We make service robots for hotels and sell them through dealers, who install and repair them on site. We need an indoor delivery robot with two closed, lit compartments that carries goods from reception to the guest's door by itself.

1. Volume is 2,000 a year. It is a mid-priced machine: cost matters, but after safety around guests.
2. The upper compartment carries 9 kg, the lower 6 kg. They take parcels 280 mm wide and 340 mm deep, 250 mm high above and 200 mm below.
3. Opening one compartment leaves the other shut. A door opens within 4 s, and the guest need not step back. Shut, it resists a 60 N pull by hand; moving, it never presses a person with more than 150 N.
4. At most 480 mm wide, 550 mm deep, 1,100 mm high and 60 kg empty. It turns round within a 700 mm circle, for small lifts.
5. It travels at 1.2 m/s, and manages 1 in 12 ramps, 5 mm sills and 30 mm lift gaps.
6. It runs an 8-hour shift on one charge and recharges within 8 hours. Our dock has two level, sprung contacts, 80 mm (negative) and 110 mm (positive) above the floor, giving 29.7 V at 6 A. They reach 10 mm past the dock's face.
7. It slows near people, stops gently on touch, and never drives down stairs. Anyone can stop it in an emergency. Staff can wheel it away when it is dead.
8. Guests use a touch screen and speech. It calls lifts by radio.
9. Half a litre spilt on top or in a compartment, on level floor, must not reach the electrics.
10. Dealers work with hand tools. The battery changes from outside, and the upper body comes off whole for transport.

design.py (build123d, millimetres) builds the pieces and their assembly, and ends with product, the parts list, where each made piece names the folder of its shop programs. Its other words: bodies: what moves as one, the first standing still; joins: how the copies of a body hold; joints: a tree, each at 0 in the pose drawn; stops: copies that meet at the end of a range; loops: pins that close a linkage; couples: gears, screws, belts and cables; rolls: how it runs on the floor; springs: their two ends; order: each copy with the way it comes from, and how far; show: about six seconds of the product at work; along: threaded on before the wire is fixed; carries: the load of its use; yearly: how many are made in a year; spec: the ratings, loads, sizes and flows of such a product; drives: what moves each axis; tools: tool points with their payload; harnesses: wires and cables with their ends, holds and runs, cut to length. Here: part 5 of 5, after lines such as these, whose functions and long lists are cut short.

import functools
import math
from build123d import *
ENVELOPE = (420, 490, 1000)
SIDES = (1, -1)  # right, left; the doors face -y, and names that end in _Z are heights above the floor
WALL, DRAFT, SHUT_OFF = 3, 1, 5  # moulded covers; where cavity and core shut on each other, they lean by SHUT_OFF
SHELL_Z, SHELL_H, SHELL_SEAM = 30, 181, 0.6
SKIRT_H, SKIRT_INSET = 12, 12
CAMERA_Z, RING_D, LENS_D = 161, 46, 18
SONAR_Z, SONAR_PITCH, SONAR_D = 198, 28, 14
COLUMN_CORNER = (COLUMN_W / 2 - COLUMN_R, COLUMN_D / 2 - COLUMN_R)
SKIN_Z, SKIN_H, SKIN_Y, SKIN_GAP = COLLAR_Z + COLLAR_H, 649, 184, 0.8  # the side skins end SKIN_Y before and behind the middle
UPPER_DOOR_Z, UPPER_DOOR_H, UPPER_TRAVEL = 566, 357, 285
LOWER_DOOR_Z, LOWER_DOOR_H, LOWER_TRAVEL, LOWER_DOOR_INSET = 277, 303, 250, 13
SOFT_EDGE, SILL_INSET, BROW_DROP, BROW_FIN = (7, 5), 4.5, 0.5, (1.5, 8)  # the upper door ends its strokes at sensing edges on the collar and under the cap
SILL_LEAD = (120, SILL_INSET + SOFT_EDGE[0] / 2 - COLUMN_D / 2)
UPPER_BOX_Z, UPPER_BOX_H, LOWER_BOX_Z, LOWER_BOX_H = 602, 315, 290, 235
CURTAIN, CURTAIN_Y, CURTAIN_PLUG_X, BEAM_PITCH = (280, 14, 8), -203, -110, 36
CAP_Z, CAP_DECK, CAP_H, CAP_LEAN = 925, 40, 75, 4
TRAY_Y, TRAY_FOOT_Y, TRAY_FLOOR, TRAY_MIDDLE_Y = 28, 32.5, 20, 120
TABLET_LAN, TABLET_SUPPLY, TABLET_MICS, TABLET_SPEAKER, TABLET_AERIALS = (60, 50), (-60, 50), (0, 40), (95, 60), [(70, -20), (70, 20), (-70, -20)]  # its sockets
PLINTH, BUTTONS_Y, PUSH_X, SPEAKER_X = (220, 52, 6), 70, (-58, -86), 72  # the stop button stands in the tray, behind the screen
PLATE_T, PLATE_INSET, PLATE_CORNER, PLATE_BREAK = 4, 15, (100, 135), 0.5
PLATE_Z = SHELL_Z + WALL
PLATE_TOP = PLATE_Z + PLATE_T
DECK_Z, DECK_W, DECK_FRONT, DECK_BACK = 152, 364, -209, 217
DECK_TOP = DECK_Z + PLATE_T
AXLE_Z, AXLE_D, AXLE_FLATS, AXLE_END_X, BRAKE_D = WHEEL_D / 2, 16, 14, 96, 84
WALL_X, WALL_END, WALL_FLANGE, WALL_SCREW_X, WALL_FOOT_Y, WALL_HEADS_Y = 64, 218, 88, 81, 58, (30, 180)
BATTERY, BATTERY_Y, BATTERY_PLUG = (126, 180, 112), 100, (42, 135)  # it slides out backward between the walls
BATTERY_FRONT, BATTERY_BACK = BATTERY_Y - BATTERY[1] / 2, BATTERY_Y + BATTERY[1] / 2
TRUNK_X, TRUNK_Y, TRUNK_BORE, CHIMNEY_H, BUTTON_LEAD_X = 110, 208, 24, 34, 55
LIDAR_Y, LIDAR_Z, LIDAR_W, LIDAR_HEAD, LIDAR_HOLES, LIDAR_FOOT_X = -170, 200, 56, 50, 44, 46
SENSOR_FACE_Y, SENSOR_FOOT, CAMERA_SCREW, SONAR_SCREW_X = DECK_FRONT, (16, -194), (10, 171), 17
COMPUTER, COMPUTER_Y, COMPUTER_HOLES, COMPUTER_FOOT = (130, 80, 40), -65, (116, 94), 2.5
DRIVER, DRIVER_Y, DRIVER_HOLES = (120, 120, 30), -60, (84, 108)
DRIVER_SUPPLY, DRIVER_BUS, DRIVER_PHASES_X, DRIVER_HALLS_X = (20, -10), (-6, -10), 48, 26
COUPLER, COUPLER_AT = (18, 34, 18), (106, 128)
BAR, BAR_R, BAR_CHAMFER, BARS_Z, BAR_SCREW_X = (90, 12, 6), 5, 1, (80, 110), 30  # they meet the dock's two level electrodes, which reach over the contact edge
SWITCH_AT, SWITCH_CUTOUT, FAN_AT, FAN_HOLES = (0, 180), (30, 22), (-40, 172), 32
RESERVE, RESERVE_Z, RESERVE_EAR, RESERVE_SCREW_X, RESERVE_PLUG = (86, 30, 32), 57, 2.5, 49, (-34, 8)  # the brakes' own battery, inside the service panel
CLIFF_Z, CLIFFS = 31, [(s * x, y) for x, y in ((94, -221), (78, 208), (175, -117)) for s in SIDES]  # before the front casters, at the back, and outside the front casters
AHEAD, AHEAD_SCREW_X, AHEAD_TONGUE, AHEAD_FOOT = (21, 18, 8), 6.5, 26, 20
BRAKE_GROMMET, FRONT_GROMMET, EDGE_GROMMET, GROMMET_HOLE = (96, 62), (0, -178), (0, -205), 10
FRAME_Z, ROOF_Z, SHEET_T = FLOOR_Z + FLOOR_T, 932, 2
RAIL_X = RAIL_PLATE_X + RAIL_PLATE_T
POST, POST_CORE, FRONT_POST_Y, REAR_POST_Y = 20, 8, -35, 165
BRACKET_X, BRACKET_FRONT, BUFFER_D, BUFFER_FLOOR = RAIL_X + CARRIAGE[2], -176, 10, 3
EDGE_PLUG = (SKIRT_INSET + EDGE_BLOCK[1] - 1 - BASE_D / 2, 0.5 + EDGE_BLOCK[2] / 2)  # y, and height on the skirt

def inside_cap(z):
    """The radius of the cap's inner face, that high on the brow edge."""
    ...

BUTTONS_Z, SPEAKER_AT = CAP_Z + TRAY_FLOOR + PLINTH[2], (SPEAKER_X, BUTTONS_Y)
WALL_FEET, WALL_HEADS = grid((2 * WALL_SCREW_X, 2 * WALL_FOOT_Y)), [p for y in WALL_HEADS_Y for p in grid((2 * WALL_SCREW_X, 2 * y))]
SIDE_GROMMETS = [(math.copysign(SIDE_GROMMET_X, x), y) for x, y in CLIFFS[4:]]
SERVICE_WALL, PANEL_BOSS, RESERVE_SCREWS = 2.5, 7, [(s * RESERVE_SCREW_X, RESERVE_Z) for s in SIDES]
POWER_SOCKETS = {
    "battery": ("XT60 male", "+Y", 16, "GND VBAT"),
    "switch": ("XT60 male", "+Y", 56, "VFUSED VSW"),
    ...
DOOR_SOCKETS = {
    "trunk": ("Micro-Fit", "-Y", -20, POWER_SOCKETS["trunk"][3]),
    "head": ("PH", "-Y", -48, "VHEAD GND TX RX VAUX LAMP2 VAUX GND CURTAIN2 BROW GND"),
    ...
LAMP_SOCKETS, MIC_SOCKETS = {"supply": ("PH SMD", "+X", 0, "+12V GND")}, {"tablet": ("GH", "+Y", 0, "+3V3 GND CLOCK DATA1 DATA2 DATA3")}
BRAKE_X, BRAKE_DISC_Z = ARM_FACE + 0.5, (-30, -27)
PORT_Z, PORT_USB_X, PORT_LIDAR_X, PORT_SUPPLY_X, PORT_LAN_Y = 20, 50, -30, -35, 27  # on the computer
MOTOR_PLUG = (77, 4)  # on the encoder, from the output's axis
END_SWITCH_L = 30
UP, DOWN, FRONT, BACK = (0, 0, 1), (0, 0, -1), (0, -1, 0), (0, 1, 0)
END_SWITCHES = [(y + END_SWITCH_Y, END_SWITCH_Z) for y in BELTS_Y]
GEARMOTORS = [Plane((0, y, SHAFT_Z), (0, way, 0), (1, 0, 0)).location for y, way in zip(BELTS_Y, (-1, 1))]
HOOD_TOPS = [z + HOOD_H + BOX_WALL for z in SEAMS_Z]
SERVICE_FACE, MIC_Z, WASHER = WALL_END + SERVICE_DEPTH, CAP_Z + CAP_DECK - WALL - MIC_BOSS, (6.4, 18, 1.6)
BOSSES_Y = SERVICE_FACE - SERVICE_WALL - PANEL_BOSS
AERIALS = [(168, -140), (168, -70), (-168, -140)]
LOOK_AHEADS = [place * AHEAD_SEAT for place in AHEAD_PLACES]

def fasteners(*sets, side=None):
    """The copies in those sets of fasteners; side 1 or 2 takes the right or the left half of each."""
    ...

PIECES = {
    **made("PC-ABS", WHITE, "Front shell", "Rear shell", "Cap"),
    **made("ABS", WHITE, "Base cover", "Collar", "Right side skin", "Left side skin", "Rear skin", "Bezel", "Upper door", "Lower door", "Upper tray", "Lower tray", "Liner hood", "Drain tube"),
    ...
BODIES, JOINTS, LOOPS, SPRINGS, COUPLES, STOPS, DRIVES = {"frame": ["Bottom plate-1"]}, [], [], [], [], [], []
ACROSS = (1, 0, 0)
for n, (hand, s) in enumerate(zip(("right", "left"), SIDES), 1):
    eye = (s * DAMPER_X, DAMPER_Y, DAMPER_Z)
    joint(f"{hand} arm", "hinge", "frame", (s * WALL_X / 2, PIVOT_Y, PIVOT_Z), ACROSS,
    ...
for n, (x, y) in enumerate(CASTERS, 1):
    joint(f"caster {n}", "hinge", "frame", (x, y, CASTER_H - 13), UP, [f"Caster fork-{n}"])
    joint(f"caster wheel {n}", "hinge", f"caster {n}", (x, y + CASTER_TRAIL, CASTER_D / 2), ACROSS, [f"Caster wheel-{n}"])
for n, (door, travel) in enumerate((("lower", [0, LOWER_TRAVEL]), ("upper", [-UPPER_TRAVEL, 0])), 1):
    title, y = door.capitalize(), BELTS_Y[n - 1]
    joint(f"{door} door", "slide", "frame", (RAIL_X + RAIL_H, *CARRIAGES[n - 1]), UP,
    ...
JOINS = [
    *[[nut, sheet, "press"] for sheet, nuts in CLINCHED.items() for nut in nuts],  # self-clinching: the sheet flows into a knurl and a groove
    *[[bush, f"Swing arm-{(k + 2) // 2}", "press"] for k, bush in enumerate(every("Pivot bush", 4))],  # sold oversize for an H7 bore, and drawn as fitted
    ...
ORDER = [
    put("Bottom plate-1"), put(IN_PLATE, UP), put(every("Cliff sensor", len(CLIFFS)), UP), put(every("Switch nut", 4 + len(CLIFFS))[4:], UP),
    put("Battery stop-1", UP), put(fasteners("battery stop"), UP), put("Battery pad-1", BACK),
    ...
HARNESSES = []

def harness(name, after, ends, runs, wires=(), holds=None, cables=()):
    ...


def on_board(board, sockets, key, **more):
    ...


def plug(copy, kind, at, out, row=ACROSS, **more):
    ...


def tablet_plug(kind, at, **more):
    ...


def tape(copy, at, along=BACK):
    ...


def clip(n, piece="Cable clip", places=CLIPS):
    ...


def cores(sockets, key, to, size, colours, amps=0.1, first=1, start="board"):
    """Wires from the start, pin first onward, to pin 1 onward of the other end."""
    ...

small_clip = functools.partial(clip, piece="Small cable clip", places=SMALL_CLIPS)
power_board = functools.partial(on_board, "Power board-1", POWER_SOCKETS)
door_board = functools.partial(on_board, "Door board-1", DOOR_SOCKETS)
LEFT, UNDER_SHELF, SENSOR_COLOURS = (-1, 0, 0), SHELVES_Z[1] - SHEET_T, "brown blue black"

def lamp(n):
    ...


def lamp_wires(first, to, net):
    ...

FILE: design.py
def edge_wires(net):
    return [[net, "plug.1", "edge.1", "AWG26 white", 0.1], ["GND", "plug.2", "edge.2", "AWG26 black", 0.1]]


def cliff(n):
    return plug(f"Cliff sensor-{n}", "lead", (*CLIFFS[n - 1], CLIFF_Z + END_SWITCH_L), UP)


def curtain(n):
    return plug(f"Light curtain-{n}", "JST PH 3", (CURTAIN_PLUG_X, CURTAIN_Y + CURTAIN[1] / 2, HOOD_TOPS[n - 1] + CURTAIN[2] / 2), BACK)


harness("Battery", "Battery-1", {"board": power_board("battery"), "pack": plug("Battery-1", "XT60", (BATTERY_PLUG[0], BATTERY_BACK, BATTERY_PLUG[1]), BACK, LEFT)},
        [{"via": ["board", 120, (14, 200, 160), (26, 222, 138), "pack"], "cover": "sleeve"}], cores(POWER_SOCKETS, "battery", "pack", "AWG14 silicone", "black red", 15))
harness("Main switch", "@battery strap",
        {"board": power_board("switch", keyed="label"), "switch": plug("Main switch-1", "spade 6.3", (SWITCH_AT[0], SERVICE_FACE - 23, SWITCH_AT[1]), FRONT, pitch=10)},
        [["board", 115, (50, 196, 190), (18, 182, 196), "switch"]], cores(POWER_SOCKETS, "switch", "switch", "AWG14 silicone", "red red", 15))
harness("Driver supply", "Power board-1", {"board": power_board("driver", keyed="female"), "driver": plug("Wheel driver-1", "XT60", (*DRIVER_SUPPLY, DECK_Z), UP)},
        [["board", 75, "driver"]], cores(POWER_SOCKETS, "driver", "driver", "AWG14 silicone", "black red", 12.5))
harness("Driver bus", "Power board-1", {"board": power_board("bus"), "driver": plug("Wheel driver-1", "JST PH 5", (*DRIVER_BUS, DECK_Z), UP)},
        [{"via": ["board", 70, "driver"], "cover": "twisted"}], cores(POWER_SOCKETS, "bus", "driver", "AWG26", "white black yellow green orange"))
harness("Charging", "@battery strap",
        {"board": power_board("charge"), **{name: plug(screw, "ring M4", (BAR_SCREW_X, SERVICE_FACE - SERVICE_WALL, z), LEFT, FRONT)
                                            for name, screw, z in zip(("minus", "plus"), fasteners("bars")[::2], BARS_Z)}},
        [{"via": ["board", 130, (-30, 200, 180), "panel"], "cover": "sleeve"}, ["panel", 75, "minus"], ["panel", 60, "plus"]],
        [["GND", "board.1", "minus.1", "AWG18 silicone black", 6], ["VDOCK", "board.2", "plus.1", "AWG18 silicone red", 6]],
        {"panel": tape("Service panel-1", (-15, SERVICE_FACE - SERVICE_WALL - 3, 135), UP)})
harness("Fan", "@battery strap", {"board": power_board("fan", keyed="label"), "fan": plug("Fan-1", "lead", (FAN_AT[0] - 18, BOSSES_Y - 10, FAN_AT[1] + 10), FRONT, UP)},
        [["board", 120, (-42, 190, 205), "fan"]], cores(POWER_SOCKETS, "fan", "fan", "AWG26", "red black"))
harness("Reserve", "Power board-1",
        {"board": power_board("reserve", keyed="label"), "pack": plug("Reserve battery-1", "JST PH 2", (RESERVE_PLUG[0], BOSSES_Y - RESERVE_PLUG[1], RESERVE_Z + RESERVE[1] / 2), UP)},
        [{"via": ["board", 36, "side", 43, "deck", 150, (-54, 200, 150), (-54, 205, 110), "pack"], "cover": "twisted"}], cores(POWER_SOCKETS, "reserve", "pack", "AWG24", "red black", 0.7),
        {"side": tape("Deck-1", (-102, 152, DECK_TOP + 1.6)), "deck": tape("Deck-1", (-68, 168, DECK_TOP + 1.6), ACROSS)})

COMPUTER_FRONT, COMPUTER_BACK, PORTS_Z = COMPUTER_Y - COMPUTER[1] / 2, COMPUTER_Y + COMPUTER[1] / 2, DECK_TOP + PORT_Z
harness("Computer", "Power board-1", {"board": power_board("computer"), "computer": plug("Computer-1", "JST XH 4", (PORT_SUPPLY_X, COMPUTER_BACK, PORTS_Z), BACK)},
        [{"via": ["board", 75, "computer"], "cover": "twisted"}], cores(POWER_SOCKETS, "computer", "computer", "AWG22", "red black yellow green", 1.5))
harness("Lidar", "Power board-1",
        {"computer": plug("Computer-1", "JST GH 4", (PORT_LIDAR_X, COMPUTER_FRONT, PORTS_Z), FRONT), "lidar": plug("Lidar-1", "JST GH 4", (0, LIDAR_Y + LIDAR_W / 2, LIDAR_Z + 7), BACK)},
        [["computer", 60, "lidar"]], [[net, f"computer.{k}", f"lidar.{k}", f"AWG28 {colour}", 0.4] for k, (net, colour) in enumerate((("+5V", "red"), ("GND", "black"), ("TX", "white"), ("RX", "blue")), 1)])
harness("Camera", "Power board-1",
        {"computer": plug("Computer-1", "USB-A", (PORT_USB_X, COMPUTER_FRONT, PORTS_Z), FRONT), "camera": plug("Camera-1", "lead", (15, SENSOR_FACE_Y - 9, CAMERA_Z + 5), ACROSS, UP)},
        [["computer", 120, (50, -195, 172), "camera"]], cables=[{"kind": "USB cable", "d": 3.5, "from": "computer", "to": "camera", "amps": 0.4}])

harness("Front", "Power board-1",
        {"board": power_board("front"), "floor": power_board("front floor", fitted_in_place=True),
         "sonar": plug("Sonar-1", "JST PH 4", (-23, SENSOR_FACE_Y - 12, SONAR_Z), LEFT, UP), "right": lamp(1), "left": lamp(2),
         "right cliff": cliff(1), "left cliff": cliff(2), "right flank": cliff(5), "left flank": cliff(6),
         "edge": plug("Contact edge-1", "JST PH 2", (0, EDGE_PLUG[0], SHELL_Z - SKIRT_H + EDGE_PLUG[1]), BACK, after="@skirt", fitted_in_place=True)},
        [["board", 68, "side"], ["floor", 52, "side"], {"via": ["side", 125, (-73, -35, 166), (-73, -95, 166), "fork"], "cover": "sleeve"},
         ["fork", 130, (-62, -200, 168), (-64, -228, 169), "left"], ["fork", 135, (-56, -200, 185), "sonar"],
         ["fork", 85, (-52, -136, 160), "middle", 110, (58, -140, 160), "corner", 70, (63, -226, 169), "right"],
         ["fork", 160, (-50, -134, 166), (-12, -148, 170), (*FRONT_GROMMET, DECK_TOP + 4), (*FRONT_GROMMET, DECK_Z - 6), "under"],
         *[["under", 115, (s * 30, -218, 132), f"{hand} wall", 45, f"{hand} cliff"] for hand, s in zip(("right", "left"), SIDES)],
         *[[start, length, f"{hand} deck", 135, (*at, DECK_TOP + 4), (*at, DECK_Z - 6), f"{hand} flank"] for hand, start, length, at in zip(("right", "left"), ("middle", "fork"), (150, 85), SIDE_GROMMETS)],
         ["under", 150, (0, -216, 125), (*EDGE_GROMMET, PLATE_TOP + 6), (*EDGE_GROMMET, PLATE_Z - 3), "edge"]],
        cores(POWER_SOCKETS, "front", "sonar", "AWG26", "red white blue black") + lamp_wires(5, "right", "LAMPS") + lamp_wires(7, "left", "LAMPS")
        + [wire for end, colours, first in (("right cliff", SENSOR_COLOURS, 1), ("left cliff", SENSOR_COLOURS, 4), ("edge", "white black", 7), ("right flank", SENSOR_COLOURS, 9), ("left flank", SENSOR_COLOURS, 12))
           for wire in cores(POWER_SOCKETS, "front floor", end, "AWG26", colours, first=first, start="floor")],
        {"side": tape("Deck-1", (-71, -5, DECK_TOP + 3.5)), "fork": tape("Deck-1", (-71, -120, DECK_TOP + 3.5)), "middle": tape("Deck-1", (0, -132, DECK_TOP + 1.6), ACROSS),
         "corner": tape("Deck-1", (64, -180, DECK_TOP + 1.2)), "under": tape("Deck-1", (0, -199, DECK_Z - 1.8)),
         **{f"{hand} wall": tape(f"Chassis wall-{n}", (s * WALL_SCREW_X, -WALL_END - 1.3, 100), UP) for n, (hand, s) in enumerate(zip(("right", "left"), SIDES), 1)},
         **{f"{hand} deck": tape("Deck-1", (s * 142, y, DECK_TOP + 1.3), ACROSS) for hand, s, (_, y) in zip(("right", "left"), SIDES, SIDE_GROMMETS)}})
harness("Rear floor", "Power board-1",
        {"board": power_board("rear floor", fitted_in_place=True), "right": cliff(3), "left": cliff(4),
         "frame": plug(fasteners("wall heads")[-1], "ring M4", (*WALL_HEADS[-1], DECK_TOP), ACROSS, UP)},
        [["board", 50, "deck", 132, (66, 180, 162), (*CLIFFS[2], DECK_TOP + 4), (*CLIFFS[2], DECK_Z - 4), "right wall", 52, "right"],
         ["board", 110, (-68, 196, 172), (*CLIFFS[3], DECK_TOP + 4), (*CLIFFS[3], DECK_Z - 4), "left wall", 52, "left"], ["board", 50, "frame"]],
        [wire for end, colours, first in (("right", SENSOR_COLOURS, 1), ("left", SENSOR_COLOURS, 4), ("frame", "green", 7))
         for wire in cores(POWER_SOCKETS, "rear floor", end, "AWG24", colours, first=first)],
        {"deck": tape("Deck-1", (0, 174, DECK_TOP + 1.7), ACROSS),
         **{f"{hand} wall": tape(f"Chassis wall-{n}", (CLIFFS[n + 1][0], WALL_END - PLATE_T - 1.7, 112), UP) for n, hand in enumerate(("right", "left"), 1)}})

WHEEL_SIGNALS = {"+5V": "red", "GND": "black", "HALL_U": "yellow", "HALL_V": "green", "HALL_W": "blue", "ENC_A": "white", "ENC_B": "grey", "TEMP": "brown"}
for n, (hand, s) in enumerate(zip(("Right", "Left"), SIDES), 1):
    face = (DRIVER_Y - DRIVER[1] / 2, DECK_Z - DRIVER[2] / 2)
    harness(f"{hand} wheel", "@deck",
            {"hub": plug(f"Hub axle-{n}", "lead", (s * AXLE_END_X, 0, AXLE_Z), (-s, 0, 0), UP),
             "phases": plug("Wheel driver-1", "MR30", (s * DRIVER_PHASES_X, *face), FRONT), "signals": plug("Wheel driver-1", "JST PH 8", (s * DRIVER_HALLS_X, *face), FRONT)},
            [["hub", 115, (s * 58, -25, 92), "clip"], ["clip", 105, (s * 50, -146, 120), "phases"], ["clip", 105, (s * 38, -142, 120), "signals"]],
            [[net, f"hub.{k}", f"phases.{k}", f"AWG18 silicone {colour}", 7] for k, (net, colour) in enumerate(zip("UVW", ("yellow", "green", "blue")), 1)]
            + [[net, f"hub.{k + 3}", f"signals.{k}", f"AWG28 silicone {colour}", 0.05] for k, (net, colour) in enumerate(WHEEL_SIGNALS.items(), 1)], {"clip": clip(10 + n)})
    key, grommet = f"{hand.lower()} brake", (s * BRAKE_GROMMET[0], BRAKE_GROMMET[1])
    harness(f"{hand} brake", "Power board-1",
            {"board": power_board(key, keyed="label", fitted_in_place=True), "brake": plug(f"Hub brake-{n}", "lead", (s * BRAKE_X, -12, AXLE_Z + 34), (-s, 0, 0), BACK)},
            [{"via": ["brake", 78, "clip", 100, (*grommet, DECK_Z - 5), (*grommet, DECK_TOP + 5), "board"], "cover": "sleeve"}],
            cores(POWER_SOCKETS, key, "brake", "AWG24 silicone", "red black", 0.35), {"clip": small_clip(n)})

MOTOR_COLOURS = "red white blue black yellow green"
MOTOR_ENDS = [plug(f"Door motor-{n}", "JST PH 6", (at * Pos(*MOTOR_PLUG, -4)).position, ACROSS, UP) for n, at in enumerate(GEARMOTORS, 1)]
harness("Lower door motor", "Door board-1", {"board": door_board("lower motor", keyed="label"), "motor": MOTOR_ENDS[0]}, [["board", 80, "rear", 140, "front", 95, "motor"]],
        cores(DOOR_SOCKETS, "lower motor", "motor", "AWG24", MOTOR_COLOURS, 0.7), {name: tape("Shelf-2", (52, y, UNDER_SHELF - 2.3)) for name, y in (("rear", -25), ("front", -160))})
harness("Upper door motor", "Door board-1", {"board": door_board("upper motor", keyed="label"), "motor": MOTOR_ENDS[1]}, [["board", 55, "motor"]],
        cores(DOOR_SOCKETS, "upper motor", "motor", "AWG24", MOTOR_COLOURS, 0.7))
for n, (key, s) in enumerate(zip(("shut", "open"), SIDES), 1):
    switches = {door: plug(f"End switch-{2 * n - 1 + k}", "lead", (s * (BRACKET_X - 1 - END_SWITCH_L), *END_SWITCHES[k]), (-s, 0, 0), BACK) for k, door in enumerate(("lower", "upper"))}
    harness(f"Doors {key}", "@collar", {"board": door_board(key, keyed="label"), **switches}, [["board", 145, "shelf"], ["shelf", 120, "lower"], ["shelf", 50, "upper"]],
            [wire for door, first in (("lower", 1), ("upper", 4)) for wire in cores(DOOR_SOCKETS, key, door, "AWG26", SENSOR_COLOURS, first=first)],
            {"shelf": tape("Shelf-2", (s * 128, -25, UNDER_SHELF - 1.7))})
harness("Lower box", "@liner 1", {"board": door_board("lamp"), "lamp": lamp(3), "curtain": curtain(1)},
        [["board", 60, "rear", 150, "front", 95, (-82, -168, 560), "lamp"], ["front", 110, (-100, -168, 560), "curtain"]],
        lamp_wires(1, "lamp", "LAMP1") + cores(DOOR_SOCKETS, "lamp", "curtain", "AWG26", SENSOR_COLOURS, first=3),
        {name: tape("Shelf-2", (-70, y, UNDER_SHELF - 1.5)) for name, y in (("rear", 0), ("front", -145))})

SILL_PLUG = (SILL_LEAD[0] - 15, -160, FRAME_Z + 4)
for n, (hand, s) in enumerate(zip(("Right", "Left"), SIDES), 1):
    key, sensor, post = f"{hand.lower()} floor", Plane(LOOK_AHEADS[n - 1]), (s * (RAIL_X + 4), FRONT_POST_Y + POST / 2 + 1.6)
    sill = {"sill": plug("Column floor-1", "JST SM 2", SILL_PLUG, BACK)} if s > 0 else {}
    harness(f"{hand} floor", "@look-ahead 2",
            {"board": door_board(key, keyed="label", after="@collar"), **sill,
             "ahead": plug(f"Look-ahead sensor-{n}", "lead", sensor.from_local_coords((0, AHEAD[1] / 2, AHEAD[2] - 2.5)), sensor.y_dir, sensor.x_dir)},
            [{"via": ["board", 95, "shelf", 120, (s * 160, 0, 565), "high", 122, "middle", 122, "low", 95, (s * 165, -15, 258), "rear", 102, "front"], "cover": "ties"},
             ["front", 60, "ahead"], *[["rear", 115, (138, -112, 256), end] for end in sill]],
            cores(DOOR_SOCKETS, key, "ahead", "AWG26", SENSOR_COLOURS) + cores(DOOR_SOCKETS, key, "sill", "AWG26", "white black", first=4),
            {"shelf": {**tape("Shelf-2", (s * 140, 60, UNDER_SHELF - 1.6)), "after": "@collar"},
             **{name: {**tape(f"Post-{n}", (*post, z), UP), "after": "@collar"} for name, z in (("high", 535), ("middle", 415), ("low", 295))},
             **{name: tape("Column floor-1", (s * 150, y, FRAME_Z + 1.6)) for name, y in (("rear", -55), ("front", -155))}})
harness("Sill edge", "@look-ahead 2",
        {"plug": plug("Column floor-1", "JST SM 2", SILL_PLUG, FRONT, mates="Right floor.sill", fitted_in_place=True), "edge": plug("Sill edge-1", "lead", (*SILL_LEAD, SKIN_Z), DOWN, pitch=1.2)},
        [["plug", 100, (SILL_LEAD[0], -218, 257), "edge"]], edge_wires("SILL"))

SLACK = (TRUNK_Y + 8, 655)  # behind the upper tray the leads bow away from it
BUTTON_COLOURS, CAP_PLUG = "orange white orange grey orange violet blue black", (0, 160, HOOD_TOPS[1] + 4)
harness("Buttons", "@liner 2", {"board": door_board("buttons", keyed="label"), "plug": plug("Liner hood-2", "JST SM 8", CAP_PLUG, ACROSS, BACK)},
        [{"via": ["board", 105, (40, 168, 582), (BUTTON_LEAD_X, 196, 564), "clip", 143, (BUTTON_LEAD_X, *SLACK), "tray", 140, "back", 135, (BUTTON_LEAD_X, TRUNK_Y + 1, 900), (BUTTON_LEAD_X - 5, 190, 926), "plug"], "cover": "braid"}],
        cores(DOOR_SOCKETS, "buttons", "plug", "AWG26", BUTTON_COLOURS, 0.7), {"clip": small_clip(3), "tray": small_clip(4), "back": small_clip(5)})
harness("Cap buttons", "@liner 2",
        {"plug": plug("Liner hood-2", "JST SM 8", CAP_PLUG, LEFT, BACK, mates="Buttons.plug"), "stop": plug("Stop button-1", "solder", (0, BUTTONS_Y + 10, BUTTONS_Z - 17), BACK, pitch=3),
         **{name: plug(f"Push button-{n}", "solder", (x, BUTTONS_Y + 7, BUTTONS_Z - 17), BACK, pitch=4) for n, (name, x) in enumerate(zip(("release", "on"), PUSH_X), 1)}},
        [["plug", 110, (-50, 175, 928), "cap"], ["cap", 70, "stop"], ["cap", 58, (-64, 105, 930), "release"], ["cap", 70, "on"]],
        [[net, f"plug.{k}", to, f"AWG26 {colour}", 0.7] for k, (net, colour, to) in enumerate(zip(
            DOOR_SOCKETS["buttons"][3].split(), BUTTON_COLOURS.split(), "stop.1 stop.2 stop.3 stop.4 release.1 release.2 on.1 on.2".split()), 1)],
        {"cap": tape("Cap-1", (-45, 120, CAP_Z + TRAY_FLOOR - WALL - 1.8))})

harness("Trunk", "@liner 2", {"board": power_board("trunk"), "doors": door_board("trunk")},
        [{"via": ["board", 150, (-90, 200, 180), (-TRUNK_X, TRUNK_Y, 215), "clip", 165, "back", 125, (-TRUNK_X, 211, 520),
                  "hood", 160, (-90, 148, 545), (-55, 165, 570), (-30, 174, 580), "doors"], "cover": "braid"}],
        cores(POWER_SOCKETS, "trunk", "doors", "AWG22", "red yellow orange white black green violet grey", 2),
        {"clip": clip(2), "back": clip(6), "hood": tape("Liner hood-1", (-TRUNK_X, 175, HOOD_TOPS[0] + 3.3))})
COUPLER_ENDS = [plug("Network coupler-1", "RJ45", (COUPLER_AT[0], COUPLER_AT[1] + s * COUPLER[1] / 2, DECK_TOP + COUPLER[2] / 2), (0, s, 0)) for s in SIDES]
harness("Base network", "Power board-1",
        {"computer": plug("Computer-1", "RJ45", (COMPUTER[0] / 2, COMPUTER_Y + PORT_LAN_Y, PORTS_Z), ACROSS, BACK), "coupler": COUPLER_ENDS[1]},
        [["computer", 145, (110, -10, 174), "coupler"]], cables=[{"kind": "Cat6 patch cable", "d": 5, "from": "computer", "to": "coupler"}])
harness("Network", "@liner 2", {"coupler": COUPLER_ENDS[0], "tablet": tablet_plug("RJ45", TABLET_LAN)},
        [["coupler", 135, (TRUNK_X, TRUNK_Y, 215), "low", 165, "lower box", 150, "high", 143, (TRUNK_X, *SLACK), "upper box", 140, "back", 150,
          (TRUNK_X, TRUNK_Y + 3, 900), (TRUNK_X, 186, 928), "hood", 265, (20, 20, 930), (20, -40, 926), "tablet"]],
        holds={"low": clip(1), "lower box": clip(5), "high": clip(3), "upper box": clip(7), "back": clip(9), "hood": tape("Liner hood-2", (100, 120, HOOD_TOPS[1] + 2.8))},
        cables=[{"kind": "Cat6 patch cable", "d": 5, "from": "coupler", "to": "tablet"}])
BROW_PLUG, BROW_WAY = (-116, -30, HOOD_TOPS[1] + 4), Vector(1, 0).rotate(Axis.Z, 20)
harness("Head", "@liner 2", {"board": door_board("head", keyed="label"), "tablet": tablet_plug("JST PH 4", TABLET_SUPPLY), "lamp": lamp(4), "curtain": curtain(2),
                             "brow": plug("Liner hood-2", "JST SM 2", BROW_PLUG, BACK)},
        [{"via": ["board", 120, (-80, 168, 582), (-TRUNK_X, 196, 564), "clip", 143, (-TRUNK_X, *SLACK), "tray", 140, "back", 150, (-TRUNK_X, TRUNK_Y + 1, 900), (-TRUNK_X, 190, 926), "hood"], "cover": "braid"},
         {"via": ["hood", 275, (-95, 50, 924), (-30, 10, 926), (-25, -40, 926), "tablet"], "cover": "braid"}, {"via": ["hood", 255, "front"], "cover": "ties"}, ["front", 60, "lamp"], ["front", 78, "curtain"],
         ["hood", 145, "brow"]],
        cores(DOOR_SOCKETS, "head", "tablet", "AWG24", "red black white blue", 0.9) + lamp_wires(5, "lamp", "LAMP2") + cores(DOOR_SOCKETS, "head", "curtain", "AWG26", SENSOR_COLOURS, first=7)
        + cores(DOOR_SOCKETS, "head", "brow", "AWG26", "white black", first=10),
        {"clip": clip(4), "tray": clip(8), "back": clip(10),
         "hood": tape("Liner hood-2", (-100, 120, HOOD_TOPS[1] + 3)), "front": tape("Liner hood-2", (-90, -125, HOOD_TOPS[1] + 1.5))})
BROW_LEAD = Vector(-COLUMN_CORNER[0], -COLUMN_CORNER[1], CAP_Z + 11) - BROW_WAY * (inside_cap(11 + BROW_DROP) - BROW_FIN[0])
harness("Brow edge", "@liner 2", {"plug": plug("Liner hood-2", "JST SM 2", BROW_PLUG, FRONT, mates="Head.brow"), "edge": plug("Brow edge-1", "lead", BROW_LEAD, BROW_WAY, BROW_WAY.cross(Vector(UP)), pitch=1.2)},
        [{"via": ["plug", 138, (-125, -85, 940), (-175, -100, 952), "cap"], "cover": "sleeve"}, ["cap", 95, (-182, -175, 945), "edge"]], edge_wires("BROW"),
        {"cap": tape("Cap-1", (-185, -135, CAP_Z + CAP_DECK - WALL - 1.2))})
harness("Speaker", "Speaker-1", {"tablet": tablet_plug("JST PH 2", TABLET_SPEAKER), "speaker": plug("Speaker-1", "solder", (SPEAKER_X, BUTTONS_Y - 9, BUTTONS_Z - WALL - 12), FRONT, pitch=5)},
        [{"via": ["tablet", 148, (95, -30, 940), "speaker"], "cover": "twisted"}], [["SPK_P", "tablet.1", "speaker.1", "AWG26 brown", 0.5], ["SPK_N", "tablet.2", "speaker.2", "AWG26 violet", 0.5]])
harness("Microphones", "Microphone board-1", {"board": on_board("Microphone board-1", MIC_SOCKETS, "tablet"), "tablet": tablet_plug("JST GH 6", TABLET_MICS)},
        [["board", 115, (0, -30, 935), (0, -65, 935), "tablet"]], cores(MIC_SOCKETS, "tablet", "tablet", "AWG28", "red black white yellow green blue"))
for n, ((x, y), at) in enumerate(zip(AERIALS, TABLET_AERIALS), 1):
    s = math.copysign(1, x)
    harness(f"Aerial {n}", f"Aerial-{n}",
            {"aerial": plug(f"Aerial-{n}", "lead", (x - s * 7, y, CAP_Z + CAP_DECK - WALL - 1), (-s, 0, 0), BACK), "tablet": tablet_plug("U.FL", at, row=BACK, exit=(s, 0, 0), keyed="label")},
            [["aerial", 120, (s * 110, y, 942), "tablet"]], cables=[{"kind": "coax", "d": 1.13, "from": "aerial", "to": "tablet"}])

product = {
    "name": "Hotel delivery robot",
    "yearly": 2000,
    "pieces": PIECES,
    "bodies": BODIES,
    "joins": JOINS,
    "joints": JOINTS,
    "stops": STOPS,
    "loops": LOOPS,
    "couples": COUPLES,
    "springs": SPRINGS,
    "drives": DRIVES,
    "rolls": {"along": FRONT, "wheels": [["right wheel", "Tyre-1"], ["left wheel", "Tyre-2"], *[[f"caster wheel {n}", f"Caster wheel-{n}"] for n in range(1, 5)]]},
    "tools": [{"on": "Upper tray-1", "at": [0, 0, UPPER_BOX_Z], "payload_kg": 9}, {"on": "Lower tray-1", "at": [0, 0, LOWER_BOX_Z], "payload_kg": 6}],
    "carries": [{"on": ["Upper tray-1"], "newtons": 90}, {"on": ["Lower tray-1"], "newtons": 60}],
    "harnesses": HARNESSES,
    "order": ORDER,
    "show": [
        {"move": {"roll": 500}, "seconds": 1.5},
        {"move": {"upper door": -UPPER_TRAVEL}, "light": True, "seconds": 1.4},
        {"move": {"upper door": 0}, "seconds": 1},
        {"move": {"lower door": LOWER_TRAVEL}, "seconds": 1.2},
        {"move": {"lower door": 0}, "seconds": 1},
        {"move": {"roll": 0}, "seconds": 1.2},
    ],
    "spec": {"size": list(ENVELOPE), "grams": 53000, "volts": 24, "watts": 90, "run_hours": 8},  # the watts are the mean over a shift
}
